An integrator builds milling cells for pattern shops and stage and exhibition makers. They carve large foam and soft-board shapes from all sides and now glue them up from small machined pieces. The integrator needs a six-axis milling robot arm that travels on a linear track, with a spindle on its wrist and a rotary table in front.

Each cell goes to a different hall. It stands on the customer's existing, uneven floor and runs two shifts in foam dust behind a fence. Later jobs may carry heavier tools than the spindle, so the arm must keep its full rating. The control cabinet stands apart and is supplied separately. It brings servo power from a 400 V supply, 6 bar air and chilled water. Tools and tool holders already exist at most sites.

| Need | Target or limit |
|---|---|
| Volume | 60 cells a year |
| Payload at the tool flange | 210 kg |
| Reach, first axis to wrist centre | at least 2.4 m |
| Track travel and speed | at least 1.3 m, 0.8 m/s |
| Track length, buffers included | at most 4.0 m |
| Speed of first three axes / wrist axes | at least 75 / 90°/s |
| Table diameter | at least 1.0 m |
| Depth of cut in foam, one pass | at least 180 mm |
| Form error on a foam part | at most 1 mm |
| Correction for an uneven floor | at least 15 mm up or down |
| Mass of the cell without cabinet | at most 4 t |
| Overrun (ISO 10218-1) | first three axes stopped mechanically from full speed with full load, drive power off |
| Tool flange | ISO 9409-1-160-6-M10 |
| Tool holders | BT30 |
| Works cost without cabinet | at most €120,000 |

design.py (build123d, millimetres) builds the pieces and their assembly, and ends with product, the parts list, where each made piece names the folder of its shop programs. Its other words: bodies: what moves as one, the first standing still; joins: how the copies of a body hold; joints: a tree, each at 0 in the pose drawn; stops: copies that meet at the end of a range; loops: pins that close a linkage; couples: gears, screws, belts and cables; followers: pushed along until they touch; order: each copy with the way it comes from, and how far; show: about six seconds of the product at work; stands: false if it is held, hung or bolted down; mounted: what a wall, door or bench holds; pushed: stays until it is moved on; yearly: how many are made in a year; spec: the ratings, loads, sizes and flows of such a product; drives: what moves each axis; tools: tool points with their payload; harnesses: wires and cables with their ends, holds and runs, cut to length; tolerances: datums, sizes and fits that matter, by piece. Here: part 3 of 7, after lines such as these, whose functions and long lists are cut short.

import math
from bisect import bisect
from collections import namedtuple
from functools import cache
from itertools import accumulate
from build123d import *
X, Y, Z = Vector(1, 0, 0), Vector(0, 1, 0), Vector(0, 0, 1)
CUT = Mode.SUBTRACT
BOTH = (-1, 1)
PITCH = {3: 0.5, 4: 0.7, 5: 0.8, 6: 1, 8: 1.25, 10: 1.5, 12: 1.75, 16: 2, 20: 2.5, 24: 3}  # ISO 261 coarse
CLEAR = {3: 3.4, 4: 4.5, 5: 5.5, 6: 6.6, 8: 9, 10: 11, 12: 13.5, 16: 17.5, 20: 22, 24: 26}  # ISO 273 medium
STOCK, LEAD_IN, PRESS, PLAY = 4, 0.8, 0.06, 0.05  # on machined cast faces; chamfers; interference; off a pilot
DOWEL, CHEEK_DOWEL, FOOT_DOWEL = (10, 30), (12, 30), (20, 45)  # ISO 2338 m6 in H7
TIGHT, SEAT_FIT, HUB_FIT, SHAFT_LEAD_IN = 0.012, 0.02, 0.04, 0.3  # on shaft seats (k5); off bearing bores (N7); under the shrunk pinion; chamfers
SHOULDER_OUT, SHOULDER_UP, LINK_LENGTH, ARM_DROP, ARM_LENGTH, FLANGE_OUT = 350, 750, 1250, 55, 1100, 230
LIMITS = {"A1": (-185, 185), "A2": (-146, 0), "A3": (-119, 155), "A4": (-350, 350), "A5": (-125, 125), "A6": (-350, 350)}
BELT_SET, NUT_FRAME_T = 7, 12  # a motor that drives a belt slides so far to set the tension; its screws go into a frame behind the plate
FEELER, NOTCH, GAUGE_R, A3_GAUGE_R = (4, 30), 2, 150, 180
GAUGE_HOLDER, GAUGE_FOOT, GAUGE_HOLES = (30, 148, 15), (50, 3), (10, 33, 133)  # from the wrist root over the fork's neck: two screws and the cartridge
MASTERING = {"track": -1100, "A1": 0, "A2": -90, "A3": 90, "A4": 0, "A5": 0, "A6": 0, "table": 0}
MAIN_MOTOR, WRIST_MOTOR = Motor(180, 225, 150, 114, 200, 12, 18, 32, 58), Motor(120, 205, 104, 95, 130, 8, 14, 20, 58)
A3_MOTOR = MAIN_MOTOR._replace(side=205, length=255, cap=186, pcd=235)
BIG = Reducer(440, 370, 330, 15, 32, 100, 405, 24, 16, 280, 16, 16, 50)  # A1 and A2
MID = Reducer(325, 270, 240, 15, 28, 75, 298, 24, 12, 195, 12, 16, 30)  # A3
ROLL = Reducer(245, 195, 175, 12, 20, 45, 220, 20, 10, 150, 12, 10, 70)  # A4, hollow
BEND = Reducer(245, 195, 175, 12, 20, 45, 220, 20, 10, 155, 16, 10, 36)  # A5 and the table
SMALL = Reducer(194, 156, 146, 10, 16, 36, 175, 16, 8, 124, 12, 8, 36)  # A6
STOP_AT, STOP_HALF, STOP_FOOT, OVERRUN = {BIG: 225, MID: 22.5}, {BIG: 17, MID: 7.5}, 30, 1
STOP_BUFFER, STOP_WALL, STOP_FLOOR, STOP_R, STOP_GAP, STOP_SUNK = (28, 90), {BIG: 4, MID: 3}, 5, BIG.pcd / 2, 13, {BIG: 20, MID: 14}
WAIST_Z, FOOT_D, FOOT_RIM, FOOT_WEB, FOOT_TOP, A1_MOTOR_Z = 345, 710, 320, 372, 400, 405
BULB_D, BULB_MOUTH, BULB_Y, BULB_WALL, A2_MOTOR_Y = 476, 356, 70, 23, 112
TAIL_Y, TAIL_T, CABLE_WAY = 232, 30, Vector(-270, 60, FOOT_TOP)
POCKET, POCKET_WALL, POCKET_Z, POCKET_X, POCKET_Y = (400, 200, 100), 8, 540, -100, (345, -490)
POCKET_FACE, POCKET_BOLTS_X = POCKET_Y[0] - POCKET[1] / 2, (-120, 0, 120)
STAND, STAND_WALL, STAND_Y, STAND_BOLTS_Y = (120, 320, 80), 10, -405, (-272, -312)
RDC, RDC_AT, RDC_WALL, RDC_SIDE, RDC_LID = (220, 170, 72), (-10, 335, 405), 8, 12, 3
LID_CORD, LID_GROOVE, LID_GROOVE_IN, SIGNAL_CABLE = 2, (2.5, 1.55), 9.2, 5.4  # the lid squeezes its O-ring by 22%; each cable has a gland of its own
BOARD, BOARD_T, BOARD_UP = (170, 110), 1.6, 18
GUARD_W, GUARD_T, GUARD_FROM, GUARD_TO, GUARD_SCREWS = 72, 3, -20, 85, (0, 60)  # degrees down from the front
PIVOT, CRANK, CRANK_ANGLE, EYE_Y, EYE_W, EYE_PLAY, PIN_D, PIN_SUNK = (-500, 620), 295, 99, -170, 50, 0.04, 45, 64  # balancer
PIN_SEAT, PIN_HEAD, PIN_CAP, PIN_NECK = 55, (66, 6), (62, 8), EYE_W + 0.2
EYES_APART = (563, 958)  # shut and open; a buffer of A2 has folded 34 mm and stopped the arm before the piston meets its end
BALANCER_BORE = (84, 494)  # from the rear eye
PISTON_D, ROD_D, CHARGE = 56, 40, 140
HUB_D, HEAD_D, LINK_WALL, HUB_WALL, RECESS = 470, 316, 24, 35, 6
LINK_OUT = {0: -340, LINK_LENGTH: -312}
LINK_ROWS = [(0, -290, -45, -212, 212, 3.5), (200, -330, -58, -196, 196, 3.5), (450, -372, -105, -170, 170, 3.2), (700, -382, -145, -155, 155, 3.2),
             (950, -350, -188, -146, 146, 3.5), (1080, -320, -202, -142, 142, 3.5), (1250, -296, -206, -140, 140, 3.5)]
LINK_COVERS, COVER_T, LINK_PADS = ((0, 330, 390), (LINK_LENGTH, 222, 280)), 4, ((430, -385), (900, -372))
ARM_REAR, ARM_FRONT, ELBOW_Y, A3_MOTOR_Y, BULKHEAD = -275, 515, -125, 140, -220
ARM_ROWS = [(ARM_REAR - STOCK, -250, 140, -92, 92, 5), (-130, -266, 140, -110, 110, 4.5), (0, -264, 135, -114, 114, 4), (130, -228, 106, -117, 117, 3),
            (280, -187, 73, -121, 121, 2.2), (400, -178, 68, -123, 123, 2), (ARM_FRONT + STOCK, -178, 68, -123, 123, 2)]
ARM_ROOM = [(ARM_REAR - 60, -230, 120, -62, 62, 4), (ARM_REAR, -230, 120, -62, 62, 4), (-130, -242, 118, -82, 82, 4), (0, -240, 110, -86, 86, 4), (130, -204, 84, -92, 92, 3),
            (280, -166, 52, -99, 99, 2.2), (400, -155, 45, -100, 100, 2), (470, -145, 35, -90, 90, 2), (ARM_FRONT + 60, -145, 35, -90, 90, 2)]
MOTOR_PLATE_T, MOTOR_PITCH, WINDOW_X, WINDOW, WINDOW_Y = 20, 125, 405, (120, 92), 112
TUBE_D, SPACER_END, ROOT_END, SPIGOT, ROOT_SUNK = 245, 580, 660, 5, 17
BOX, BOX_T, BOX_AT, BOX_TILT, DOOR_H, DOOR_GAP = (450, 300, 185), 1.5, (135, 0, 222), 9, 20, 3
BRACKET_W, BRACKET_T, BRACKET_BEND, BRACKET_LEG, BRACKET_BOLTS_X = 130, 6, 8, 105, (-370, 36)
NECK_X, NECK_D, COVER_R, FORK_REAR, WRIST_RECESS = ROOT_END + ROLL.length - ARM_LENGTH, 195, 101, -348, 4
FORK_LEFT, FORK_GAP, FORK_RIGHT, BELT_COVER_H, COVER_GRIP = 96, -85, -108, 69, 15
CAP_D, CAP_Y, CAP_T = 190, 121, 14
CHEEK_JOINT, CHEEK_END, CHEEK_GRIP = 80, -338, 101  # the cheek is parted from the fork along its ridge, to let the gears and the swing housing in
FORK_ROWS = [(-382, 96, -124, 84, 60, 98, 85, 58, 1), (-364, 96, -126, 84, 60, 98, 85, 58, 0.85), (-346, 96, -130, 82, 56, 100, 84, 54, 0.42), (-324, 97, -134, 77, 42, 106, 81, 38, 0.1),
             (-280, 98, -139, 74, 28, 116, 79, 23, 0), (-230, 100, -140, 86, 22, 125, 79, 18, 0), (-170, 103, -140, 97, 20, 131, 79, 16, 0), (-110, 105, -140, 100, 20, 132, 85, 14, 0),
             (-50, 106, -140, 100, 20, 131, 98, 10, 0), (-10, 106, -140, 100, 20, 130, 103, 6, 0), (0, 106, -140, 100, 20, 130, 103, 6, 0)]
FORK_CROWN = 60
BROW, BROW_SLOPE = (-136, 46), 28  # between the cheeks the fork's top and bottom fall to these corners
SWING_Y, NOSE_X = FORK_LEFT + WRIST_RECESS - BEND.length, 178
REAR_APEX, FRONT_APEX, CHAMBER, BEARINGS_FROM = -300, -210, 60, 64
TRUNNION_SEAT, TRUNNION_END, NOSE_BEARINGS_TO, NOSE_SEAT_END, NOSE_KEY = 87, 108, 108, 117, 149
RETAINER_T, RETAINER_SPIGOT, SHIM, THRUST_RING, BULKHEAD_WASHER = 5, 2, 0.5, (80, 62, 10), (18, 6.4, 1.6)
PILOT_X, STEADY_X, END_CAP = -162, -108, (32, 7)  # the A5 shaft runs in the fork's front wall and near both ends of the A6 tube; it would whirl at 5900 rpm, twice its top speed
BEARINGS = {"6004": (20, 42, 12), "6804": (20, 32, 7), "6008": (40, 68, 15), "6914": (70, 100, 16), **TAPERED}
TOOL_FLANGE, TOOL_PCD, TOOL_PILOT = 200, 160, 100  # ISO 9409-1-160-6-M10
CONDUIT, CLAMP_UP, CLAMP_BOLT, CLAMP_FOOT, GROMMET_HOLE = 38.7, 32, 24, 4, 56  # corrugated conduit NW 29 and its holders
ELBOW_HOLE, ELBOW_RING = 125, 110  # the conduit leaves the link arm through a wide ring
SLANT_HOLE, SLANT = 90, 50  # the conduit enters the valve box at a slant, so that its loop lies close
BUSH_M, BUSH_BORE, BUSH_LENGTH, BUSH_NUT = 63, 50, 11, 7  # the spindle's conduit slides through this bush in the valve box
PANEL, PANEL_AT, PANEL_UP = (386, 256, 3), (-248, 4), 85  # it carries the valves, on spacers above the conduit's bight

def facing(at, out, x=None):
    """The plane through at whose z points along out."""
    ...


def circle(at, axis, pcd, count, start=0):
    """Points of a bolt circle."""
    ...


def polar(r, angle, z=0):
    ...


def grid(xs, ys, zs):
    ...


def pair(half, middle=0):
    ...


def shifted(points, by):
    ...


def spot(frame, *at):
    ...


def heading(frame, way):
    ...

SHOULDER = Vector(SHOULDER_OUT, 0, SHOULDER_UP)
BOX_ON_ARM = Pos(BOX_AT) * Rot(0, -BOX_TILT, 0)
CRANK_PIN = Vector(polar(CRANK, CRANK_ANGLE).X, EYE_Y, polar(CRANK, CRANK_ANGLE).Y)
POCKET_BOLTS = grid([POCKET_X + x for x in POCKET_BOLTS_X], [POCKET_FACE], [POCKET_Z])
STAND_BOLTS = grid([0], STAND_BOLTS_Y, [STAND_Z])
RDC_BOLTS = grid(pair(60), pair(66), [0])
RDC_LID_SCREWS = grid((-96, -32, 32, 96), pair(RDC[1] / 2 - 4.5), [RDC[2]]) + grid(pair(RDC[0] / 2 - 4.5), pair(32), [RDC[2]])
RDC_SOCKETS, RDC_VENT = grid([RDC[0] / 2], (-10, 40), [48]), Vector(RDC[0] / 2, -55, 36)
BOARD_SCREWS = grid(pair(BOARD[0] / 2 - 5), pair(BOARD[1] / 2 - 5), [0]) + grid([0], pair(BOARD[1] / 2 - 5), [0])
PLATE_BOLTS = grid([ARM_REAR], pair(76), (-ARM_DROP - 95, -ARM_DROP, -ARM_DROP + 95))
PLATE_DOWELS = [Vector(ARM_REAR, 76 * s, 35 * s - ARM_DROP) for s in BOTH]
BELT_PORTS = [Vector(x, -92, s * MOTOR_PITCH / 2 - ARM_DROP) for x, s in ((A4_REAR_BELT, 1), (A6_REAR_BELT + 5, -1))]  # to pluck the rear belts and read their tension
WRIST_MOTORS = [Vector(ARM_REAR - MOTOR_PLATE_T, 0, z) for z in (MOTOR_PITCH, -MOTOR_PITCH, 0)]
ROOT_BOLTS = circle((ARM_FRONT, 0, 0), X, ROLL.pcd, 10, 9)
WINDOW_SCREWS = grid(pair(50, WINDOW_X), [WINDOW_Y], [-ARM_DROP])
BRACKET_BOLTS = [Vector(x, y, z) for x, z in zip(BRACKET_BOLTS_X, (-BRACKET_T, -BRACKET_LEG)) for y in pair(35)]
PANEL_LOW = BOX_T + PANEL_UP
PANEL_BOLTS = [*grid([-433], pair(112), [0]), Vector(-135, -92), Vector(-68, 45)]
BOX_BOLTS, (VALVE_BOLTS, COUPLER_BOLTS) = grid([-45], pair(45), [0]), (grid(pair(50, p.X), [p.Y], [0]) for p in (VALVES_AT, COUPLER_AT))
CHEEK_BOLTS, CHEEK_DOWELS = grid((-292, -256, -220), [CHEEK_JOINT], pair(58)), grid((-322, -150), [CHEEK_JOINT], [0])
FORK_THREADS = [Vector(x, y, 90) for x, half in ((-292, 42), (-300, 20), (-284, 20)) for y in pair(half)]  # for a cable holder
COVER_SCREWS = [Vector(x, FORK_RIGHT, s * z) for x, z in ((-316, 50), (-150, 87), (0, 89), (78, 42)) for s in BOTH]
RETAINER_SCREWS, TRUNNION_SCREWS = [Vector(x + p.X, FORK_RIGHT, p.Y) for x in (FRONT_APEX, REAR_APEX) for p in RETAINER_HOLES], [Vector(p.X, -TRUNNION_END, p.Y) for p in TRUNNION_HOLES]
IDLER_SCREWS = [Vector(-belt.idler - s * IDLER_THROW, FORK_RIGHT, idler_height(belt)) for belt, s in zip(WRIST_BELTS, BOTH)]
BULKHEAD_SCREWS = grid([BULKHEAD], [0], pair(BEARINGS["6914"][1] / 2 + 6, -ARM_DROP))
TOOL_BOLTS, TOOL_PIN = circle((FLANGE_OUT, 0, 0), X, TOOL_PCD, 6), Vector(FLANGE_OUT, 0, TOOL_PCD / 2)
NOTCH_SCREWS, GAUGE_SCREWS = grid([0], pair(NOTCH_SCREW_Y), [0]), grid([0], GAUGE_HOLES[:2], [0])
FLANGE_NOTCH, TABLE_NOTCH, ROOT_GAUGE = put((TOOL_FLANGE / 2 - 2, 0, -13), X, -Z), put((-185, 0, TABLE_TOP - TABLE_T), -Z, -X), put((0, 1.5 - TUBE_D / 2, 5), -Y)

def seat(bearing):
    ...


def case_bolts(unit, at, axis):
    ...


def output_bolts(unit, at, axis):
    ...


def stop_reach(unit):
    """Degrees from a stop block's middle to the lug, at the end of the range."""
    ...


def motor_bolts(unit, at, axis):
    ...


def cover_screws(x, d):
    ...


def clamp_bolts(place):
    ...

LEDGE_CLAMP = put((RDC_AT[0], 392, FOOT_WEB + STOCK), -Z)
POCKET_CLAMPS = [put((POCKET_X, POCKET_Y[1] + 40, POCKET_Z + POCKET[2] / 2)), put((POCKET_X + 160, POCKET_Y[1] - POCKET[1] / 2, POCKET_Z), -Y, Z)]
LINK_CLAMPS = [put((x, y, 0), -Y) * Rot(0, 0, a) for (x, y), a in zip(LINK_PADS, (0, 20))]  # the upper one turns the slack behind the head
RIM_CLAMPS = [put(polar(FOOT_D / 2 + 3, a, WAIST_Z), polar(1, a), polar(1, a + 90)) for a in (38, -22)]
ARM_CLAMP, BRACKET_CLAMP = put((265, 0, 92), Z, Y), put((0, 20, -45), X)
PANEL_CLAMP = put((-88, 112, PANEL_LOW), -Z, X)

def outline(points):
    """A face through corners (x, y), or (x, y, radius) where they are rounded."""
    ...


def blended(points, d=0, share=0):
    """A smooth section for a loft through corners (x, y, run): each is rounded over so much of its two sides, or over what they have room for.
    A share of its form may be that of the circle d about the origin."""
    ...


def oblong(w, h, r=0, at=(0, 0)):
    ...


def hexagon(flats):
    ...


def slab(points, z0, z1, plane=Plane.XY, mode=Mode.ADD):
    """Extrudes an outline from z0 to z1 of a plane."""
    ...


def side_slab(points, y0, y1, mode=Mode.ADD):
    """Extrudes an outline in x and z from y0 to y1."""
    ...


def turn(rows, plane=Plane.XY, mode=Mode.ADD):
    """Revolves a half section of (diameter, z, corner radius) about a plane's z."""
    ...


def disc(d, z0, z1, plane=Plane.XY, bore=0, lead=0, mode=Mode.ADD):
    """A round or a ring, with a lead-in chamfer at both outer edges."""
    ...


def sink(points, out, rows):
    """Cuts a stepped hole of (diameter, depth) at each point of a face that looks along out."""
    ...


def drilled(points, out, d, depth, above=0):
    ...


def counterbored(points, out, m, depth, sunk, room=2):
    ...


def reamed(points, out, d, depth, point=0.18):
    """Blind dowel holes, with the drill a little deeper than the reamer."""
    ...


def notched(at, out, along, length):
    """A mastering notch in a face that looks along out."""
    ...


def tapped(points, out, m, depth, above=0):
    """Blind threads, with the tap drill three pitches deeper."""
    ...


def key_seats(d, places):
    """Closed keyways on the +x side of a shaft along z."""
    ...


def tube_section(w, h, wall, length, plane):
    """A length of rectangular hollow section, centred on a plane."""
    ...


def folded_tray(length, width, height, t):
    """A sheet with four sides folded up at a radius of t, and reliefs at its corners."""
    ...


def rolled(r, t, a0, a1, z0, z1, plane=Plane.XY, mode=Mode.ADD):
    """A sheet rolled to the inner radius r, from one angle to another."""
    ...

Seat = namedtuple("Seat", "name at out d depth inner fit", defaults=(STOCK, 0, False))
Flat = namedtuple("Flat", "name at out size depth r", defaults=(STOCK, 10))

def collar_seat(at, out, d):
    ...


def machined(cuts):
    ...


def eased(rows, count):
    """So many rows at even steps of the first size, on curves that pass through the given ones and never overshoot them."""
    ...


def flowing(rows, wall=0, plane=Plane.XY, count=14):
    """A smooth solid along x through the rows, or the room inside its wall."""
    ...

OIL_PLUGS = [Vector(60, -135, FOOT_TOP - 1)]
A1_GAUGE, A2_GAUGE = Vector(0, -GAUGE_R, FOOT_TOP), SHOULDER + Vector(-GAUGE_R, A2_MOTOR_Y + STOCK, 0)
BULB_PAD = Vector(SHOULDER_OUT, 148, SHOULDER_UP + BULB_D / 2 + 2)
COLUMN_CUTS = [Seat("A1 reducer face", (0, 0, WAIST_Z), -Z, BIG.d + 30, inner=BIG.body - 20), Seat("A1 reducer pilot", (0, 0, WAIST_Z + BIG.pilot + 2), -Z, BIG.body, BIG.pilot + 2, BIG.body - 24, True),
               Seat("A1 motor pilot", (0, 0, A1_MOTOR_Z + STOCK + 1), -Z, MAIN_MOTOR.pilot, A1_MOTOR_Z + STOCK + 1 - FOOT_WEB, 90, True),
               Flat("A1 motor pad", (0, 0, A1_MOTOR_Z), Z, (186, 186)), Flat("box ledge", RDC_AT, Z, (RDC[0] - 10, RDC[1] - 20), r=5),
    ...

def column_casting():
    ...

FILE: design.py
def make_column():
    with BuildPart() as column:
        add(column_casting())
        machined(COLUMN_CUTS)
        tapped(case_bolts(BIG, (0, 0, WAIST_Z), Z), -Z, BIG.screw, 27)
        tapped(case_bolts(BIG, SHOULDER + Y * BULB_Y, Y), -Y, BIG.screw, 27)
        tapped(motor_bolts(MAIN_MOTOR, (0, 0, A1_MOTOR_Z), Z), Z, MAIN_MOTOR.screw, 21)
        drilled(motor_bolts(MAIN_MOTOR, SHOULDER + Y * A2_MOTOR_Y, Y), Y, MAIN_MOTOR.screw, 25)
        drilled(POCKET_BOLTS, Y, 16, POCKET_FACE - TAIL_Y + TAIL_T)
        tapped(STAND_BOLTS, Z, 16, 24)
        tapped(shifted(RDC_BOLTS, Vector(RDC_AT)), Z, 6, 14)
        drilled(OIL_PLUGS, Z, 16, FOOT_TOP - FOOT_WEB)
        drilled([A1_GAUGE], Z, 12, FOOT_TOP - FOOT_WEB)
        drilled([A2_GAUGE], Y, 12, A2_GAUGE.Y - BULB_Y)
        for at in (LEDGE_CLAMP, *RIM_CLAMPS):
            tapped(clamp_bolts(at), heading(at, Z), 6, 14)
        tapped(shifted(grid(pair(24), (-48, -16, 16, 48), [0]), BULB_PAD), Z, 10, 12)
    return column.part


def make_guard_band():
    """About z; the reducer's case is on z = 0."""
    with BuildPart() as band:
        rolled(BIG.d / 2, GUARD_T, GUARD_FROM, GUARD_TO, -2 - GUARD_W, -2)
        for a in GUARD_SCREWS:
            drilled([polar(BIG.d / 2, a, -BIG.flange / 2)], polar(1, a), CLEAR[6], 1, GUARD_T + 1)
    return band.part


def make_left_fork_pocket():
    length, w, h = POCKET
    with BuildPart() as pocket:
        tube_section(w, h, POCKET_WALL, length, Plane.YZ)
        drilled(grid(POCKET_BOLTS_X, [-w / 2], [0]), -Y, CLEAR[16], 9)
    return pocket.part


def make_right_fork_pocket():
    length, w, h = POCKET
    with BuildPart() as pocket:
        tube_section(w, h, POCKET_WALL, length, Plane.YZ)
        for at in POCKET_CLAMPS:
            drilled(shifted(clamp_bolts(at), -Vector(POCKET_X, POCKET_Y[1], POCKET_Z)), heading(at, Z), 6, 9)
    return pocket.part


def make_pocket_stand():
    w, length, h = STAND
    with BuildPart() as stand:
        tube_section(h, w, STAND_WALL, length, Plane.ZX)
        drilled(grid([0], [y - STAND_Y for y in STAND_BOLTS_Y], [-h / 2]), -Z, CLEAR[16], STAND_WALL + 1)
        drilled(grid([0], [y - STAND_Y for y in STAND_BOLTS_Y], [h / 2]), Z, 40, STAND_WALL + 1)  # for the screws and their key
    return stand.part


RDC_CUTS = [Flat("room", (0, 0, RDC_WALL), Z, (RDC[0] - 2 * RDC_SIDE, RDC[1] - 2 * RDC_SIDE), RDC[2] - RDC_WALL, 12)]
RDC_GLANDS = {name: Vector(-RDC[0] / 2, 18 * (k - 3), 54 - 16 * (k % 2)) for k, name in enumerate(("A4 board", "A1 board", "A5 board", "A2 board", "A6 board", "A3 board", "data"))}


def lid_line(grow=0):
    """The middle of the groove in the box's rim, or a line so far outside it."""
    return oblong(*(side - 2 * (LID_GROOVE_IN - grow) for side in RDC[:2]), 15 + grow)


def make_resolver_box():
    with BuildPart() as box:
        slab(oblong(*RDC[:2]), 0, RDC[2])
        machined(RDC_CUTS)
        tapped(RDC_LID_SCREWS, Z, 4, 10)
        drilled(RDC_BOLTS, -Z, CLEAR[6], RDC_WALL)
        drilled(BOARD_SCREWS, -Z, 3, RDC_WALL)
        drilled([*RDC_SOCKETS, RDC_VENT], X, 16, RDC_SIDE + 1)
        drilled(RDC_GLANDS.values(), -X, 12, RDC_SIDE + 1)
        extrude(Plane.XY.offset(RDC[2]) * (outline(lid_line(LID_GROOVE[0] / 2)) - outline(lid_line(-LID_GROOVE[0] / 2))), LID_GROOVE[1], dir=-Z, mode=CUT)
    return box.part


def make_lid_o_ring():
    path = outline(lid_line()).wire()
    with BuildPart() as ring:
        with BuildSketch(Plane(path @ 0, z_dir=path % 0)):
            Circle(LID_CORD / 2)
        sweep(path=path)
    return ring.part


@cache
def make_cable_gland():
    """Its cap squeezes a rubber sleeve on to the jacket, and a spring ring inside bonds the bared screen all round to the box."""
    with BuildPart() as gland_body:
        shank(12, 10)
        slab(hexagon(14), 0, 4)
        disc(12, 4, 20, lead=2)
        slab(hexagon(14), 8, 16)
        disc(SIGNAL_CABLE, -10, 20, mode=CUT)
    return gland_body.part


def make_resolver_lid():
    with BuildPart() as lid:
        slab(oblong(*RDC[:2], 2), RDC[2], RDC[2] + RDC_LID)
        drilled(RDC_LID_SCREWS, -Z, CLEAR[4], RDC_LID)
    return lid.part


def make_resolver_board():
    with BuildPart() as board:
        slab(oblong(*BOARD), 0, BOARD_T)
        drilled(BOARD_SCREWS, -Z, 3.2, BOARD_T)
    return board.part


def make_balancer_cylinder():
    """Along z from its rear eye, with a gas accumulator above and below."""
    with BuildPart() as cylinder:
        disc(100, *pair(EYE_W / 2), Plane.YZ)
        turn([(0, 35), (46, 35), (46, 72), (88, 84), (88, 492), (70, 492), (70, 508, 4), (0, 508)])
        slab(oblong(56, 250, 12), 310, 355)
        for y in pair(100):
            turn([(0, 122), (26, 122), (26, 135), (104, 135, 38), (104, 290, 34), (34, 290), (34, 312), (0, 312)], facing((0, y, 0), Z))
        disc(50, -52, -27, facing((0, 85, 332), X), lead=2)  # pressure gauge
        disc(ROD_D + 0.1, BALANCER_BORE[0], 508, mode=CUT)
        disc(PISTON_D + 0.1, *BALANCER_BORE, mode=CUT)
        disc(PIN_D, *pair(EYE_W / 2), Plane.YZ, mode=CUT)
    return cylinder.part


def make_balancer_rod():
    back, front = (z - apart for z, apart in zip(BALANCER_BORE, EYES_APART))
    with BuildPart() as rod:
        disc(84, *pair(EYE_W / 2), Plane.YZ)
        turn([(0, -30), (ROD_D, -30), (ROD_D, front), (PISTON_D, front), (PISTON_D, back), (0, back)])
        disc(PIN_D, *pair(EYE_W / 2), Plane.YZ, mode=CUT)
    return rod.part


def pin_blank(stock=0):
    """Head, seat and journal, with so much left on the diameters of the last two for grinding."""
    (head, t), d, journal, c = PIN_HEAD, PIN_SEAT + PRESS + stock, PIN_D - EYE_PLAY + stock, 1 + stock / 2
    with BuildPart() as pin:
        turn([(0, -PIN_SUNK - t), (head - 2, -PIN_SUNK - t), (head, 1 - PIN_SUNK - t), (head, -PIN_SUNK), (d, -PIN_SUNK), (d, -c), (d - 2 * c, 0), (journal, 0), (journal, PIN_NECK - c), (journal - 2 * c, PIN_NECK), (0, PIN_NECK)])
    return pin.part


def make_balancer_pin():
    """Pressed in from behind, up to its head; the cap then keeps the eye on and the pin in."""
    with BuildPart() as pin:
        add(pin_blank())
        tapped([Z * PIN_NECK], Z, 16, 26)
    return pin.part


def make_pin_cap():
    return make_washer(PIN_CAP[0], CLEAR[16], PIN_CAP[1])


# ---------------------------------------------------------------- link arm

LINK_ENDS = [(0, HUB_D, BIG, BULB_Y - BIG.length), (LINK_LENGTH, HEAD_D, MID, ELBOW_Y - MID.length)]
LINK_CUTS = [*(cut for (x, d, unit, y), (_, mouth, cover) in zip(LINK_ENDS, LINK_COVERS) for cut in (
                 Seat("hub face", (x, y + RECESS, 0), Y, unit.body + 2, inner=90), Seat("output pilot", (x, y, 0), Y, unit.output, RECESS, 90, True),
                 Seat("cover face", (x, LINK_OUT[x], 0), -Y, cover + 14, 12, inner=mouth - 10), Seat("screw seat", (x, y - HUB_WALL, 0), -Y, unit.out_pcd + 32, inner=90))),
             Seat("crank face", CRANK_PIN, -Y, 86), Seat("crank bore", CRANK_PIN + Y * (PIN_SUNK + 1), -Y, PIN_SEAT, PIN_SUNK + 1, 0, True), Seat("crank back", CRANK_PIN + Y * PIN_SUNK, Y, PIN_HEAD[0] + 4),
             *(Flat("holder pad", (x, y, 0), -Y, (96, 70)) for x, y in LINK_PADS)]
A3_GAUGE = facing((LINK_LENGTH, ELBOW_Y, 0), -Y).from_local_coords(polar(A3_GAUGE_R, STOP_AT[MID] - MASTERING["A3"], MID.length + 20))
GAUGE_EAR = (44, 24)
A2_LUGS = [STOP_AT[BIG] + a + s * stop_reach(BIG) for a, s in zip(LIMITS["A2"], BOTH)]
STOP_LUG_RING = {BIG: (BIG.body / 2 + 2, 31), MID: (STOP_R - 18, 44)}  # inner radius and width
STOP_LUGS = {BIG: [(A2_LUGS[0] - 20, A2_LUGS[0]), (A2_LUGS[1], A2_LUGS[1] + 20)], MID: [(STOP_AT[MID] + stop_reach(MID) - LIMITS["A3"][0], STOP_AT[MID] - stop_reach(MID) - LIMITS["A3"][1] + 360)]}


@cache
def link_skin():
    with BuildPart() as link:
        add(flowing(LINK_ROWS))
        for (x, d, unit, y), (_, mouth, cover) in zip(LINK_ENDS, LINK_COVERS):
            face = y + RECESS + STOCK
            turn([(0, face), (d - 16, face), (d - 16, face - 14), (d, face - 22, 6), (d, LINK_OUT[x] + 14, 14), (cover + 6, LINK_OUT[x] - STOCK), (0, LINK_OUT[x] - STOCK)], facing((x, 0, 0), Y))
            for angles in STOP_LUGS[unit]:  # they meet the stop block's buffers
                rolled(*STOP_LUG_RING[unit], *angles, -STOP_GAP - STOP_BUFFER[0], 14, facing((x, y, 0), -Y))
        side_slab([(-130, 180), (90, 180), (CRANK_PIN.X + 36, CRANK_PIN.Z + 48, 36), (CRANK_PIN.X - 46, CRANK_PIN.Z + 44, 36)], EYE_Y + 4, EYE_Y + 48)  # crank for the balancer
        turn([(0, -STOCK), (78, -STOCK), (94, 10), (94, PIN_SUNK + STOCK), (0, PIN_SUNK + STOCK)], facing(CRANK_PIN, Y))
        for a in (48, 222):  # cast lugs
            slab(oblong(70, 44, 16, (HUB_D / 2, 0)), -105, -60, facing((0, 0, 0), Y, Vector(polar(1, a).X, 0, polar(1, a).Y)))
        slab(oblong(60, GAUGE_EAR[0], 18, (-12, 0)), -GAUGE_EAR[1], 0, facing(A3_GAUGE, -Y, A3_GAUGE - Vector(LINK_LENGTH, A3_GAUGE.Y)))
        for x, y in LINK_PADS:
            side_slab(oblong(76, 54, 12, (x, 0)), y - STOCK, y + 28)
    return link.part


@cache
def link_room():
    with BuildPart() as room:
        add(flowing(LINK_ROWS, LINK_WALL))
        for x, y in LINK_PADS:  # cored out behind the holders' pads
            side_slab(oblong(60, 36, 12, (x, 0)), y + 23, y + 70)
        for (x, d, unit, y), (_, mouth, cover) in zip(LINK_ENDS, LINK_COVERS):
            floor, plane = y - HUB_WALL - STOCK, facing((x, 0, 0), Y)
            disc(d, floor, 0, plane, mode=CUT)
            turn([(0, y + 50), (100, y + 50), (100, floor), (d - 56, floor, 12), (d - 56, LINK_OUT[x] + 28, 8), (mouth + 14, LINK_OUT[x] + 24, 4), (mouth + 16, LINK_OUT[x] - 60), (0, LINK_OUT[x] - 60)], plane)
    return room.part

def make_link_arm():
    with BuildPart() as link:
        add(link_skin())
        add(link_room(), mode=CUT)
        machined(LINK_CUTS)
        for (x, d, unit, y), (_, mouth, cover) in zip(LINK_ENDS, LINK_COVERS):
            drilled(output_bolts(unit, (x, y, 0), Y), Y, CLEAR[unit.out_screw], HUB_WALL)
            tapped(cover_screws(x, cover), -Y, 6, 14)
        drilled([A3_GAUGE], -Y, 12, GAUGE_EAR[1])
        tapped([p for at in LINK_CLAMPS for p in clamp_bolts(at)], -Y, 6, 14)
    return link.part


def make_link_cover(d, hole):
    with BuildPart() as cover:
        disc(d, 0, COVER_T, bore=hole)
        drilled(circle((0, 0, 0), Z, d - 18, 6, 30), -Z, CLEAR[6], COVER_T)
    return cover.part


def make_hub_cover():
    return make_link_cover(LINK_COVERS[0][2], GROMMET_HOLE)


def make_elbow_cover():
    return make_link_cover(LINK_COVERS[1][2], ELBOW_HOLE)


# ---------------------------------------------------------------- arm

BOX_UP = heading(BOX_ON_ARM, Z)
BOX_PADS = [spot(BOX_ON_ARM, p.X, 0, p.Z) for p in BRACKET_BOLTS[::2]]
ARM_CUTS = [Flat("rear face", (ARM_REAR, 0, -ARM_DROP), -X, (200, 406)), Flat("bulkhead face", (BULKHEAD, 0, -ARM_DROP), -X, (110, 136), r=50),
            Seat("6914 seat", (BULKHEAD + 16, 0, -ARM_DROP), -X, seat("6914"), 16, 58, True), collar_seat(PLATE_DOWELS[1], -X, DOWEL[0]),
            Seat("front face", (ARM_FRONT, 0, -ARM_DROP), X, 260, inner=170), Seat("spacer pilot", (ARM_FRONT - SPIGOT - 1, 0, -ARM_DROP), X, ROLL.body, SPIGOT + 1, 150, True),
            Seat("A3 reducer face", (0, ELBOW_Y, 0), -Y, MID.d + 16, inner=MID.body - 20), Seat("A3 reducer pilot", (0, ELBOW_Y + MID.pilot + 2, 0), -Y, MID.body, MID.pilot + 2, MID.body - 44, True),
            Flat("A3 motor pad", (0, A3_MOTOR_Y, 0), Y, (216, 216)), Seat("A3 motor pilot", (0, A3_MOTOR_Y - 8, 0), Y, A3_MOTOR.pilot, 8, 70, True),
            Flat("window recess", (WINDOW_X, WINDOW_Y, -ARM_DROP), Y, (WINDOW[0] + 2, WINDOW[1] + 2), 12, WINDOW[1] / 2 + 1),
            *(Seat("belt port", p, -Y, 28, 10) for p in BELT_PORTS), Flat("holder pad", ARM_CLAMP.position, Z, (66, 90), 16), *(Flat("bracket pad", p, BOX_UP, (130, 56)) for p in BOX_PADS)]


@cache
def arm_skin():
    with BuildPart() as arm:
        add(flowing(ARM_ROWS, plane=Plane.XZ))
        turn([(0, -20), (MID.d - 70, -20), (MID.d + 10, -85, 10), (MID.d + 6, ELBOW_Y - STOCK), (0, ELBOW_Y - STOCK)], facing((0, 0, 0), Y))
        with BuildPart(mode=Mode.PRIVATE) as boss:  # the motor's boss runs out toward the wrist
            side_slab([(-104, -104, 16), (60, -140, 30), (270, -132, 16), (270, 30, 16), (104, 102, 30), (-104, 102, 16)], 30, A3_MOTOR_Y + STOCK)
            slab([(104, A3_MOTOR_Y + STOCK), (280, 70), (280, 200), (104, 200)], -200, 200, mode=CUT)
            slab([(A3_MOTOR_Y + STOCK, -104), (100, -150), (200, -150), (200, -104)], -200, 300, Plane.YZ, CUT)
        add(boss.part)
        for p in BOX_PADS:
            slab(oblong(110, 40, 10), -45, STOCK, facing(p, BOX_UP))
        slab(oblong(50, 74, 10), -35, STOCK, facing(ARM_CLAMP.position, Z))
        turn([(0, -45), (34, -45), (26, 0, 6), (0, 0)], facing((255, 100, 46), Y))  # cast boss
        turn([(0, ELBOW_Y + MID.pilot + 4), (MID.body - 12, ELBOW_Y + MID.pilot + 4), (MID.body - 8, ELBOW_Y - STOCK - 1), (0, ELBOW_Y - STOCK - 1)], facing((0, 0, 0), Y), CUT)
    return arm.part


@cache
def arm_room():
    with BuildPart() as room:
        add(flowing(ARM_ROOM, plane=Plane.XZ))
        disc(600, BULKHEAD - STOCK, BULKHEAD + 24, facing((0, 0, -ARM_DROP), X), bore=90, mode=CUT)
        turn([(0, ELBOW_Y - 30), (70, ELBOW_Y - 30), (76, 0), (104, 0), (98, A3_MOTOR_Y + 50), (0, A3_MOTOR_Y + 50)], facing((0, 0, 0), Y))
        turn([(0, 0), (70, 0), (64, 160), (0, 160)], facing((WINDOW_X, 0, -ARM_DROP), Y))
    return room.part


def make_arm():
    with BuildPart() as arm:
        add(arm_skin())
        add(arm_room(), mode=CUT)
        machined(ARM_CUTS)
        tapped(case_bolts(MID, (0, ELBOW_Y, 0), Y), -Y, MID.screw, 24)
        tapped(motor_bolts(A3_MOTOR, (0, A3_MOTOR_Y, 0), Y), Y, A3_MOTOR.screw, 24)
        tapped(PLATE_BOLTS, -X, 10, 23)
        tapped(BULKHEAD_SCREWS, -X, 6, 13)
        reamed(PLATE_DOWELS, -X, DOWEL[0], 16)
        drilled(BELT_PORTS, -Y, 16, 34)
        tapped(shifted(ROOT_BOLTS, -Z * ARM_DROP), X, 10, 23)
        tapped(WINDOW_SCREWS, Y, 4, 7)
        tapped([spot(BOX_ON_ARM, p) for p in BRACKET_BOLTS], BOX_UP, 8, 17)
        tapped(clamp_bolts(ARM_CLAMP), Z, 6, 14)
    return arm.part


def make_window_cover():
    with BuildPart() as cover:
        slab(oblong(*WINDOW, WINDOW[1] / 2), 0, 3)
        drilled([(p.X - WINDOW_X, 0, 3) for p in WINDOW_SCREWS], Z, CLEAR[4], 3)
    return cover.part


FRAME_SUNK = NUT_FRAME_T + 1
PLATE_CUTS = [*(Seat("motor pilot", (0, p.Z, MOTOR_PLATE_T + 0.5), -Z, WRIST_MOTOR.pilot + BELT_SET * bool(p.Z), MOTOR_PLATE_T + 0.5, 0, not p.Z) for p in WRIST_MOTORS),
              *(Flat("frame pocket", (0, z, FRAME_SUNK), -Z, (WRIST_MOTOR.side - 8, WRIST_MOTOR.side - 10 + BELT_SET), FRAME_SUNK, 8) for z in pair(MOTOR_PITCH))]
PLATE_PINS = [Vector(p.Y, -p.Z - ARM_DROP) for p in PLATE_DOWELS]


def make_motor_plate():
    """Lies flat, with the motors' side up."""
    with BuildPart() as plate:
        slab(oblong(182, 388, 52), 0, MOTOR_PLATE_T)
        machined(PLATE_CUTS)
        for p in WRIST_MOTORS:
            drilled(motor_bolts(WRIST_MOTOR, (0, p.Z, 0), Z), -Z, WRIST_MOTOR.screw + BELT_SET * bool(p.Z), MOTOR_PLATE_T)
        drilled(PLATE_PINS, -Z, DOWEL[0], MOTOR_PLATE_T)
        drilled([(p.Y, p.Z + ARM_DROP, 0) for p in PLATE_BOLTS], -Z, CLEAR[10], MOTOR_PLATE_T)
    return plate.part


def arm_ring(length, pilot):
    """A length of the arm's round end, with a spigot behind and a pilot bore in front."""
    d, c, spigot = ROLL.body, LEAD_IN, ROLL.body - 0.15  # H8/e8
    turn([(172, -SPIGOT), (spigot - 2 * c, -SPIGOT), (spigot, c - SPIGOT), (spigot, 0), (TUBE_D - 3, 0), (TUBE_D, 1.5), (TUBE_D, length - 1.5), (TUBE_D - 3, length),
          (d + 2 * c, length), (d, length - c), (d, length - pilot), (172, length - pilot)])


def make_arm_spacer():
    length = SPACER_END - ARM_FRONT
    with BuildPart() as spacer:
        arm_ring(length, SPIGOT + 1)
        drilled([(p.Y, p.Z, length) for p in ROOT_BOLTS], Z, CLEAR[10], length)
    return spacer.part


ROOT_CUTS = [Flat("gauge holder's seat", spot(ROOT_GAUGE, 0, GAUGE_FOOT[0] / 2, 0), -Y, (GAUGE_HOLDER[0] + 22, GAUGE_FOOT[0] + 2), 1.5)]


def make_wrist_root():
    length = ROOT_END - SPACER_END
    with BuildPart() as root:
        arm_ring(length, ROLL.pilot + 2)
        counterbored([(p.Y, p.Z, length) for p in ROOT_BOLTS], Z, 10, length, ROOT_SUNK, 3)
        tapped(case_bolts(ROLL, (0, 0, length), Z), Z, ROLL.screw, 23)
        machined(ROOT_CUTS)
        tapped([spot(ROOT_GAUGE, p) for p in GAUGE_SCREWS], -Y, 6, 12)
    return root.part


GAUGE_HOLDER_CUTS = [Flat("relief", (0, GAUGE_FOOT[0] + 55, GAUGE_FOOT[1]), -Z, (GAUGE_HOLDER[0] + 22, 110), GAUGE_FOOT[1])]


def make_gauge_holder():
    """Under the wrist root; it bridges the flange of the A4 reducer."""
    w, length, t = GAUGE_HOLDER
    with BuildPart() as holder:
        slab(oblong(w, length, at=(0, length / 2)), 0, t)
        machined(GAUGE_HOLDER_CUTS)
        drilled(GAUGE_SCREWS, -Z, CLEAR[6], t)
        drilled([Y * GAUGE_HOLES[2]], -Z, 12, t)
    return holder.part


def make_box_bracket():
    t, r, low = BRACKET_T, BRACKET_BEND, -BRACKET_LEG
    with BuildPart() as bracket:
        side_slab([(-400, 0), (-400, -t), (-t, -t, r), (-t, low, r + t), (56, low), (56, low + t), (0, low + t, r), (0, 0, r + t)], *pair(BRACKET_W / 2))
        drilled(BRACKET_BOLTS, -Z, CLEAR[8], t)
        drilled(BOX_BOLTS, Z, 6, t)
        drilled(PANEL_BOLTS[-1:], Z, 13, t)  # room for the head of a panel screw
        drilled(clamp_bolts(BRACKET_CLAMP), X, 6, t)
    return bracket.part


BOX_OUTLET, BOX_INLET = Vector(0, -30, 62), Vector(-BOX[0], 40, 120)
DOOR, DOOR_TOP = (*BOX[:2], DOOR_H), BOX[2] + DOOR_GAP + DOOR_H
LOCK_AT, LOCK_M, LOCK_LENGTH, LOCK_NUT = Vector(-BOX[0] / 2, -BOX[1] / 2 + 60, DOOR_TOP), 20, 30, 6
TONGUE, TONGUE_DOWN, LOCK_SQUARE, KEEPER = (48, 18, 4), 33, 8, (40, 20, 3)
TONGUE_RAMP, TONGUE_WASHER = (6, 1.5), (12, 4.3, 1)
EDGE_LIP, EDGE_DOWN, EDGE_SQUEEZE = 1.5, 6, 0.7  # the edge seal
HINGE_IN, HINGE_DOWN = 5, 5  # the concealed hinges' axis, from the box's side and the door's face
HINGE_PIN, KNUCKLE_R, HINGE_LUG_W, HOOK_W, HOOK_THROAT, DOOR_SWING = 3, 3, 8, 20, (17, 26), 91
HINGES = grid(pair(150, -BOX[0] / 2), [BOX[1] / 2 - HINGE_IN], [DOOR_TOP - HINGE_DOWN])
EARTH_STUDS = [(Vector(-215, BOX[1] / 2 - BOX_T, 120), -Y), (Vector(-225, 90, DOOR_TOP - BOX_T), -Z)]


def make_valve_box():
    """Centred on its back; the bracket's front edge is at the +x end."""
    middle = X * (BOX[0] / 2)
    with BuildPart() as box:
        folded_tray(*BOX, BOX_T)
        drilled([Vector(p.X, p.Y) + middle for p in BRACKET_BOLTS[:2]], -Z, CLEAR[8], BOX_T)
        drilled(shifted(BOX_BOLTS + PANEL_BOLTS, middle), -Z, CLEAR[6], BOX_T)
        drilled([BOX_OUTLET + middle], X, BUSH_M + 0.5, BOX_T)
        drilled([BOX_INLET + middle], -X, SLANT_HOLE, BOX_T)
    return box.part


def make_box_panel():
    length, w, t = PANEL
    with BuildPart() as panel:
        slab(oblong(length, w, 6, PANEL_AT), 0, t)
        drilled(PANEL_BOLTS, -Z, CLEAR[6], t)
        drilled(VALVE_BOLTS + COUPLER_BOLTS, -Z, 5, t)
        drilled(shifted(clamp_bolts(PANEL_CLAMP), -Z * PANEL_LOW), -Z, 6, t)
    return panel.part


def make_box_door():
    """Lies on its face."""
    with BuildPart() as door:
        folded_tray(*DOOR, BOX_T)
        drilled([(0, -LOCK_AT.Y, 0)], -Z, LOCK_M + 0.5, BOX_T)
    return door.part


def make_door_seal():
    """Clips over the box's rim, which is at z = 0; the shut door squeezes it by a fifth."""
    with BuildPart() as seal:
        slab(oblong(BOX[0] + 2 * EDGE_LIP, BOX[1] + 2 * EDGE_LIP, 2), -EDGE_DOWN, DOOR_GAP + EDGE_SQUEEZE)
        slab(oblong(BOX[0] - 2 * (BOX_T + EDGE_LIP), BOX[1] - 2 * (BOX_T + EDGE_LIP)), -EDGE_DOWN, DOOR_GAP + EDGE_SQUEEZE, mode=CUT)
        with BuildSketch():
            Rectangle(*BOX[:2])
            Rectangle(BOX[0] - 2 * BOX_T, BOX[1] - 2 * BOX_T, mode=CUT)
        extrude(amount=-EDGE_DOWN, mode=CUT)
    return seal.part


def make_hinge_hook():
    """About x. It reaches from the box's wall round the path of the door's edge, which stops on its upper arm."""
    wall, r = HINGE_IN - BOX_T, KNUCKLE_R
    back, down = (-size for size in HOOK_THROAT)
    with BuildPart() as hook:
        slab([(wall, down - 16), (wall, down), (back, down, r), (back, -r, 1), (r, -r, r), (r, r, r), (back - 2 * r, r, 7), (back - 2 * r, down - 2 * r, 9),
              (wall - 2 * r, down - 2 * r, 2), (wall - 2 * r, down - 16)], -HOOK_W / 2, HOOK_W / 2, Plane.YZ)
        slab(oblong(HINGE_LUG_W + 0.2, 4 * r), -r, r, mode=CUT)
        disc(HINGE_PIN, -HOOK_W / 2, HOOK_W / 2, Plane.YZ)
    return hook.part


def make_hinge_lug():
    wall, top, r = HINGE_IN - BOX_T, HINGE_DOWN - BOX_T, KNUCKLE_R
    with BuildPart() as lug:
        slab([(-r, -r, r), (wall, -r), (wall, top - BOX_T), (wall - BOX_T, top), (-r, top)], -HINGE_LUG_W / 2, HINGE_LUG_W / 2, Plane.YZ)
        disc(HINGE_PIN + 0.1, -HINGE_LUG_W, HINGE_LUG_W, Plane.YZ, mode=CUT)
    return lug.part


def make_door_lock():
    with BuildPart() as lock:
        slab(oblong(100, 32, 15), 0, 5)
        disc(LOCK_M, -LOCK_LENGTH, 1, lead=1)
        sink([Z * 5], Z, [(18.1, 0), (18.1, 4.05), (13.1, 4.05), (13.1, LOCK_LENGTH + 5)])
    return lock.part


def make_lock_plug():
    with BuildPart() as plug:
        turn([(0, 7), (18, 7, 1), (18, 1), (13, 1), (13, -LOCK_LENGTH - 0.05), (16, -LOCK_LENGTH - 0.05), (16, -TONGUE_DOWN), (0, -TONGUE_DOWN)])
        slab(oblong(LOCK_SQUARE, LOCK_SQUARE), 0.5 - TONGUE_DOWN - TONGUE[2], -TONGUE_DOWN)
        slab(oblong(12, 2), 3, 7, mode=CUT)  # for the key
        drilled([Z * (-TONGUE_DOWN - TONGUE[2])], -Z, 4, 13)
    return plug.part


def make_lock_tongue():
    reach, w, t = TONGUE
    with BuildPart() as tongue:
        slab(oblong(w, reach + w / 2, 5, (0, (w / 2 - reach) / 2)), -t, 0)
        slab(oblong(LOCK_SQUARE + 0.1, LOCK_SQUARE + 0.1), -t, 0, mode=CUT)
        for side in (-1, 1):  # ramps that draw the door on to its seal
            slab([(side * (w / 2 - TONGUE_RAMP[0]), 0), (side * w / 2, 0), (side * w / 2, -TONGUE_RAMP[1])], w, reach, Plane.XZ, mode=CUT)
    return tongue.part


def make_earth_stud():
    with BuildPart() as stud:
        turn([(0, 0), (12, 0), (12, 1), (6, 1), (6, 11.5), (5, 12), (0, 12)])
    return stud.part


def make_keeper():
    with BuildPart() as keeper:
        slab([(-KEEPER[0] / 2, 0), (KEEPER[0] / 2, 0), (KEEPER[0] / 2, KEEPER[1], 8), (-KEEPER[0] / 2, KEEPER[1], 8)], 0, KEEPER[2])
    return keeper.part


# ---------------------------------------------------------------- wrist

@cache
def fork_skin():
    """Fork and cheek as one body: it swells out of the round neck, and ends round about A5."""
    sections = [Plane.YZ.offset(x) * blended([(right, -a, p), (0, -top, FORK_CROWN), (left, -b, q), (left, b, q), (0, top, FORK_CROWN), (right, a, p)], NECK_D - 3, share)
                for x, top, right, a, p, left, b, q, share in eased(FORK_ROWS, 25)]
    with BuildPart() as skin:
        revolve(Face(sections[-1]).split(Plane.XY), Axis.Y, 180)
        add(Solid.make_loft(sections))
        add(swing_room(), mode=CUT)
    return skin.part


def swing_room():
    knee = Vector(BROW) + polar(90, 180 - BROW_SLOPE)
    out = knee + polar(110, 180 - BROW_SLOPE / 2)
    half = [(*BROW, 50), (knee.X, knee.Y, 120), (out.X, out.Y), (out.X, 150), (150, 150)]
    with BuildPart() as room:
        side_slab(half + [(x, -z, *r) for x, z, *r in half[::-1]], FORK_GAP - 2, FORK_LEFT - STOCK)
        fillet([e for e in room.edges().filter_by(Plane.XZ) if e.center().X < 0 and abs(e.center().Z) < out.Y], 7)
    return room.part


FORK_NOTCH, FORK_NOTCH_LENGTH = Vector(NECK_X + 17, 0, -NECK_D / 2), 48  # for the gauge of A4
# Above and below, the fork has a sunk grease plug, and a buffer that the rim of the tool's adapter meets beyond the range of A5
PLUG_RUN, PLUG_SUNK, WRIST_BUFFER_AT = 54, 5, (-248, 0, 92)
FORK_PLUGS, FORK_BUFFERS = ([Rot(a, 0, 0) * at for a in (0, 180)] for at in (Pos(BROW[0], 0, BROW[1]) * Rot(0, BROW_SLOPE, 0) * Pos(-PLUG_RUN, 0, -PLUG_SUNK), Pos(WRIST_BUFFER_AT)))
WRIST_BUFFER, WRIST_BUFFER_SCREWS = (20, 70, 15), grid([0], pair(25), [0])
FORK_CUTS = [Flat("belt side", (-128, FORK_RIGHT, 0), -Y, (480, 220)), *(Seat("32004 seats", (x, -BEARINGS_FROM, 0), -Y, seat("32004"), -FORK_RIGHT - BEARINGS_FROM, 0, True) for x in (REAR_APEX, FRONT_APEX)),
             *(Seat("shaft way", (x, 1 - CHAMBER, 0), -Y, 36, 8) for x in (REAR_APEX, FRONT_APEX)),
             Flat("cheek's step", (CHEEK_END + 12, CHEEK_JOINT, 0), Y, (24, 200), 24), Flat("cheek side", (CHEEK_END + 108, CHEEK_JOINT, 0), Y, (216, 200)), collar_seat(CHEEK_DOWELS[1], Y, CHEEK_DOWEL[0]),
             Seat("bearing face", (0, FORK_GAP, 0), Y, 140, inner=80), Seat("6914 seat", (0, -TRUNNION_SEAT - 16, 0), Y, seat("6914"), TRUNNION_SEAT + 16 + FORK_GAP, 56, True),
             Seat("neck face", (NECK_X - WRIST_RECESS, 0, 0), -X, NECK_D + 10, inner=30), Seat("output pilot", (NECK_X, 0, 0), -X, ROLL.output, WRIST_RECESS, 30, True),
             Seat("thrust ring seat", (NECK_X + THRUST_RING[2], 0, 0), -X, THRUST_RING[0], THRUST_RING[2], 28, True), Seat("6008 seat", (NECK_X + THRUST_RING[2] + 15, 0, 0), -X, seat("6008"), 15, 28, True),
             Seat("6804 seat", (PILOT_X, 0, 0), X, seat("6804"), BROW[0] - PILOT_X, 0, True), Seat("pilot's way", (PILOT_X - 7, 0, 0), X, 28, 7),
             *(Seat("filler seat", at.position, heading(at, Z), 52, PLUG_SUNK) for at in FORK_PLUGS), *(Flat("buffer seat", at.position, heading(at, Z), (23, 73), r=5) for at in FORK_BUFFERS)]


def fork_casting():
    with BuildPart() as fork:
        add(fork_skin())
        disc(NECK_D, NECK_X - WRIST_RECESS - STOCK, FORK_ROWS[0][0] + 4, Plane.YZ)
        side_slab(oblong(800, 300), FORK_RIGHT - STOCK, -200, CUT)
        slab(oblong(500, 100, at=(CHEEK_END + STOCK + 250, CHEEK_JOINT + STOCK + 50)), -150, 150, mode=CUT)
        disc(128, FORK_GAP - 3, FORK_GAP + STOCK, facing((0, 0, 0), Y))
        disc(90, -150, 0, facing((0, 0, 0), Y), mode=CUT)
        disc(60, NECK_X - 20, REAR_APEX, Plane.YZ, mode=CUT)
        for rear, levels in ((REAR_APEX - CHAMBER - 2, ((-CHAMBER, 43), (58, 45))), (REAR_APEX - 8, ((58, 45), (104, 46)))):  # the bevel chamber and its mouth
            loft([Plane.XZ.offset(-y) * outline([(rear, -h, 14), (FRONT_APEX + h, -h, 30), (FRONT_APEX + h, h, 30), (rear, h, 14)]) for y, h in levels], mode=CUT)
    return fork.part


def make_fork():
    with BuildPart() as fork:
        add(fork_casting())
        machined(FORK_CUTS)
        tapped(output_bolts(ROLL, (NECK_X, 0, 0), X), -X, ROLL.out_screw, 21)
        counterbored([(p.X, FORK_RIGHT, p.Z) for p in CHEEK_BOLTS], -Y, 10, CHEEK_JOINT - FORK_RIGHT, CHEEK_JOINT - FORK_RIGHT - CHEEK_GRIP, 3)
        reamed(CHEEK_DOWELS, Y, CHEEK_DOWEL[0], 16)
        tapped(FORK_THREADS, Z, 6, 9, 8)
        notched(FORK_NOTCH, -Z, X, FORK_NOTCH_LENGTH)
        tapped(COVER_SCREWS, -Y, 6, 13)
        drilled(IDLER_SCREWS, -Y, 8, FORK_GAP - FORK_RIGHT)
        tapped(RETAINER_SCREWS, -Y, 4, 13)
        for plug, buffer in zip(FORK_PLUGS, FORK_BUFFERS):
            drilled([plug.position], heading(plug, Z), 24, 34)
            tapped([spot(buffer, p) for p in WRIST_BUFFER_SCREWS], heading(buffer, Z), 5, 11)
    return fork.part


def make_wrist_buffer():
    w, length, h = WRIST_BUFFER
    with BuildPart() as buffer:
        slab(oblong(w, length, 2), 0, h)
        counterbored(shifted(WRIST_BUFFER_SCREWS, Z * h), Z, 5, h, h - 3)
    return buffer.part


CHEEK_GAUGE = Vector(-121.5, CAP_Y + 1, 0)
CHEEK_CUTS = [Flat("joint face", (CHEEK_END + 102, CHEEK_JOINT, 0), -Y, (216, 200)), Flat("rear end", (CHEEK_END - 10.5, CHEEK_JOINT + 24, 0), -Y, (22, 200), 24),
              Flat("inner face", (4, FORK_LEFT, 0), -Y, (228, 240)), Seat("output pilot", (0, FORK_LEFT + WRIST_RECESS, 0), -Y, BEND.output, WRIST_RECESS, 0, True),
              Seat("cap recess", (0, CAP_Y, 0), Y, CAP_D + 1, 12), Seat("gauge seat", CHEEK_GAUGE, Y, 44, 11)]


def cheek_casting():
    with BuildPart() as cheek:
        add(fork_skin())
        slab(oblong(500, 100, at=(CHEEK_END - STOCK + 250, CHEEK_JOINT - STOCK + 50)), -150, 150, mode=Mode.INTERSECT)
        disc(BEND.output - 16, 0, FORK_LEFT, facing((0, 0, 0), Y), lead=1, mode=CUT)
    return cheek.part


def make_cheek():
    with BuildPart() as cheek:
        add(cheek_casting())
        machined(CHEEK_CUTS)
        tapped(CHEEK_BOLTS, -Y, 10, 19.3)
        reamed(CHEEK_DOWELS, -Y, CHEEK_DOWEL[0], 16)
        drilled(output_bolts(BEND, (0, CAP_Y, 0), Y), Y, CLEAR[BEND.out_screw], CAP_Y - FORK_LEFT)
        drilled([CHEEK_GAUGE], Y, 12, CHEEK_GAUGE.Y - CHEEK_JOINT)
    return cheek.part


def make_wrist_cap():
    with BuildPart() as cap:
        turn([(0, 0), (CAP_D, 0), (CAP_D, CAP_T - 2), (CAP_D - 4, CAP_T), (112, CAP_T), (102, CAP_T + 5), (0, CAP_T + 5)])
        counterbored(output_bolts(BEND, (0, 0, CAP_T), Z), Z, BEND.out_screw, CAP_T, 9)
    return cap.part


COVER_TOP = FORK_RIGHT - BELT_COVER_H
COVER_CUTS = [Flat("joint face", (-123, FORK_RIGHT, 0), Y, (470, 220)),  # the screws stand in scallops that open to the rim
              *(Seat("scallop", p + Vector(max(p.X, 0), 0, p.Z).normalized() * 7 - Y * COVER_GRIP, -Y, 26, BELT_COVER_H - COVER_GRIP) for p in COVER_SCREWS)]


def cover_outline(rear, h, r):
    """The belt cover's side view: round about A5, and tapering to half the height h toward the neck."""
    return [(rear, -h, 0.8 * h), (-165, -r, 400), (r, -r, r), (r, r, r), (-165, r, 400), (rear, h, 0.8 * h)]


def cover_body(base, top, wall, edge):
    """Lofts the belt cover, or its room, between two levels of y and outline. Its top falls toward the neck, and has a round edge."""
    with BuildPart() as body:
        loft([Plane.XZ.offset(-y) * outline(cover_outline(*sizes)) for y, *sizes in (base, top)])
        slab([(-360, COVER_TOP + 28 + wall), (-240, COVER_TOP + wall, 200), (130, COVER_TOP + wall), (130, COVER_TOP - 20), (-360, COVER_TOP - 20)], -120, 120, mode=CUT)
        fillet([e for e in body.edges() if e.bounding_box().max.Y < FORK_RIGHT - 10 and (abs(e.center().Z) > 1 or not -300 < e.center().X < 0)], edge)
    return body.part


def belt_room():
    return cover_body((FORK_RIGHT + 30, -342, 37, 82), (COVER_TOP, -336, 30, 74), 6, 12)


def belt_cover_casting():
    with BuildPart() as cover:
        add(cover_body((FORK_RIGHT + STOCK, FORK_REAR - 2, 62, COVER_R), (COVER_TOP - 2, FORK_REAR + 3, 40, COVER_R - 12), 0, 20))
        add(belt_room(), mode=CUT)
    return cover.part


def make_belt_cover():
    with BuildPart() as cover:
        add(belt_cover_casting())
        machined(COVER_CUTS)
        drilled(COVER_SCREWS, Y, CLEAR[6], COVER_GRIP)
    return cover.part


SWING_GAUGE, SWING_EAR = Vector(164, 112, 0), 13  # the gauge of A6 feels past the reducer for the notch on the tool flange
SWING_PLUGS = grid([-110], [10], pair(32))  # filler and drain of the bevel chamber
SWING_CUTS = [Seat("A5 reducer face", (0, SWING_Y, 0), Y, BEND.d + 2, 30, BEND.body - 20), Seat("A5 reducer pilot", (0, SWING_Y - BEND.pilot - 1, 0), Y, BEND.body, BEND.pilot + 1, 100, True),
              *(Seat("plug seat", p, -X, 28, 13) for p in SWING_PLUGS),
              Seat("trunnion end", (0, -TRUNNION_END, 0), -Y, 90, inner=24), Seat("trunnion", (0, -TRUNNION_SEAT, 0), -Y, 112, TRUNNION_END - TRUNNION_SEAT, BEARINGS["6914"][0] + TIGHT),
              Seat("32907 seats", (0, -BEARINGS_FROM, 0), -Y, seat("32907"), TRUNNION_END - BEARINGS_FROM, 15, True),
              Seat("A6 reducer face", (NOSE_X, 0, 0), X, SMALL.d + 10, inner=90), Seat("A6 reducer pilot", (NOSE_X - SMALL.pilot - 1, 0, 0), X, SMALL.body, SMALL.pilot + 1, 90, True),
              Seat("6004 seats", (BEARINGS_FROM, 0, 0), X, seat("6004"), NOSE_SEAT_END - BEARINGS_FROM, 2, True)]


def swing_casting():
    with BuildPart() as swing:
        turn([(0, SWING_Y + STOCK), (BEND.d - 2, SWING_Y + STOCK), (BEND.d, 0, 60), (170, FORK_GAP + 5, 20), (82, FORK_GAP + 5), (78, -TRUNNION_END - STOCK), (0, -TRUNNION_END - STOCK)], facing((0, 0, 0), Y))
        turn([(0, 20), (150, 20), (160, 140, 20), (SMALL.d, 160, 4), (SMALL.d, NOSE_X + STOCK), (0, NOSE_X + STOCK)], Plane.YZ)
        slab(oblong(52, 34, 15, (SWING_GAUGE.Y - 10, 0)), SWING_GAUGE.X, SWING_GAUGE.X + SWING_EAR, Plane.YZ)
        turn([(0, -CHAMBER), (2 * CHAMBER - 4, -CHAMBER, 10), (2 * CHAMBER + 2, SWING_Y - 9), (BEND.body - 10, SWING_Y - 9), (BEND.body - 6, 100), (0, 100)], facing((0, 0, 0), Y), CUT)
        disc(48, -120, 0, facing((0, 0, 0), Y), mode=CUT)
        turn([(0, 0), (35, 0), (35, NOSE_SEAT_END), (58, NOSE_SEAT_END, 3), (64, 130), (110, 160), (112, NOSE_X + STOCK), (0, NOSE_X + STOCK)], Plane.YZ, CUT)
    return swing.part


def make_swing_housing():
    with BuildPart() as swing:
        add(swing_casting())
        machined(SWING_CUTS)
        tapped(case_bolts(BEND, (0, SWING_Y, 0), Y), Y, BEND.screw, 17.5)
        drilled([SWING_GAUGE], -X, 12, SWING_EAR)
        sink(SWING_PLUGS, -X, [(16, 0), (16, 16), (16 - PITCH[16], 16), (16 - PITCH[16], 72)])
        tapped(TRUNNION_SCREWS, -Y, 3, 8.5)
        tapped(case_bolts(SMALL, (NOSE_X, 0, 0), X), X, SMALL.screw, 16)
    return swing.part


FLANGE_CUTS = [Flat("notch block's seat", FLANGE_NOTCH.position, X, (44, 48), 2)]


def make_tool_flange():
    back, c = NOSE_X + SMALL.length - FLANGE_OUT, LEAD_IN
    with BuildPart() as flange:
        turn([(60, back), (SMALL.output, back), (SMALL.output, back - 4 + c), (SMALL.output + 2 * c, back - 4), (TOOL_FLANGE - 2, back - 4), (TOOL_FLANGE, back - 3), (TOOL_FLANGE, -1), (TOOL_FLANGE - 2, 0),
              (TOOL_PILOT + 2 * c, 0), (TOOL_PILOT, -c), (TOOL_PILOT, -8), (60, -8)])
        counterbored(output_bolts(SMALL, (0, 0, 0), Z), Z, SMALL.out_screw, -back, 9)
        drilled([(p.Y, p.Z, 0) for p in TOOL_BOLTS + [TOOL_PIN]], Z, 10, 4 - back)
        machined(FLANGE_CUTS)
        tapped([spot(FLANGE_NOTCH, p) for p in NOTCH_SCREWS], X, 4, 11)
    return flange.part


def drive_shaft(size, span, keys, seats=(), reliefs=()):
    with BuildPart() as shaft:
        disc(size[0] + TIGHT, *span, bore=size[1], lead=SHAFT_LEAD_IN)
        for bore in seats:
            disc(*bore, mode=CUT)
        for d, *ends in reliefs:
            disc(size[0] + 1, *ends, bore=d, mode=CUT)
        key_seats(size[0], keys)
    return shaft.part
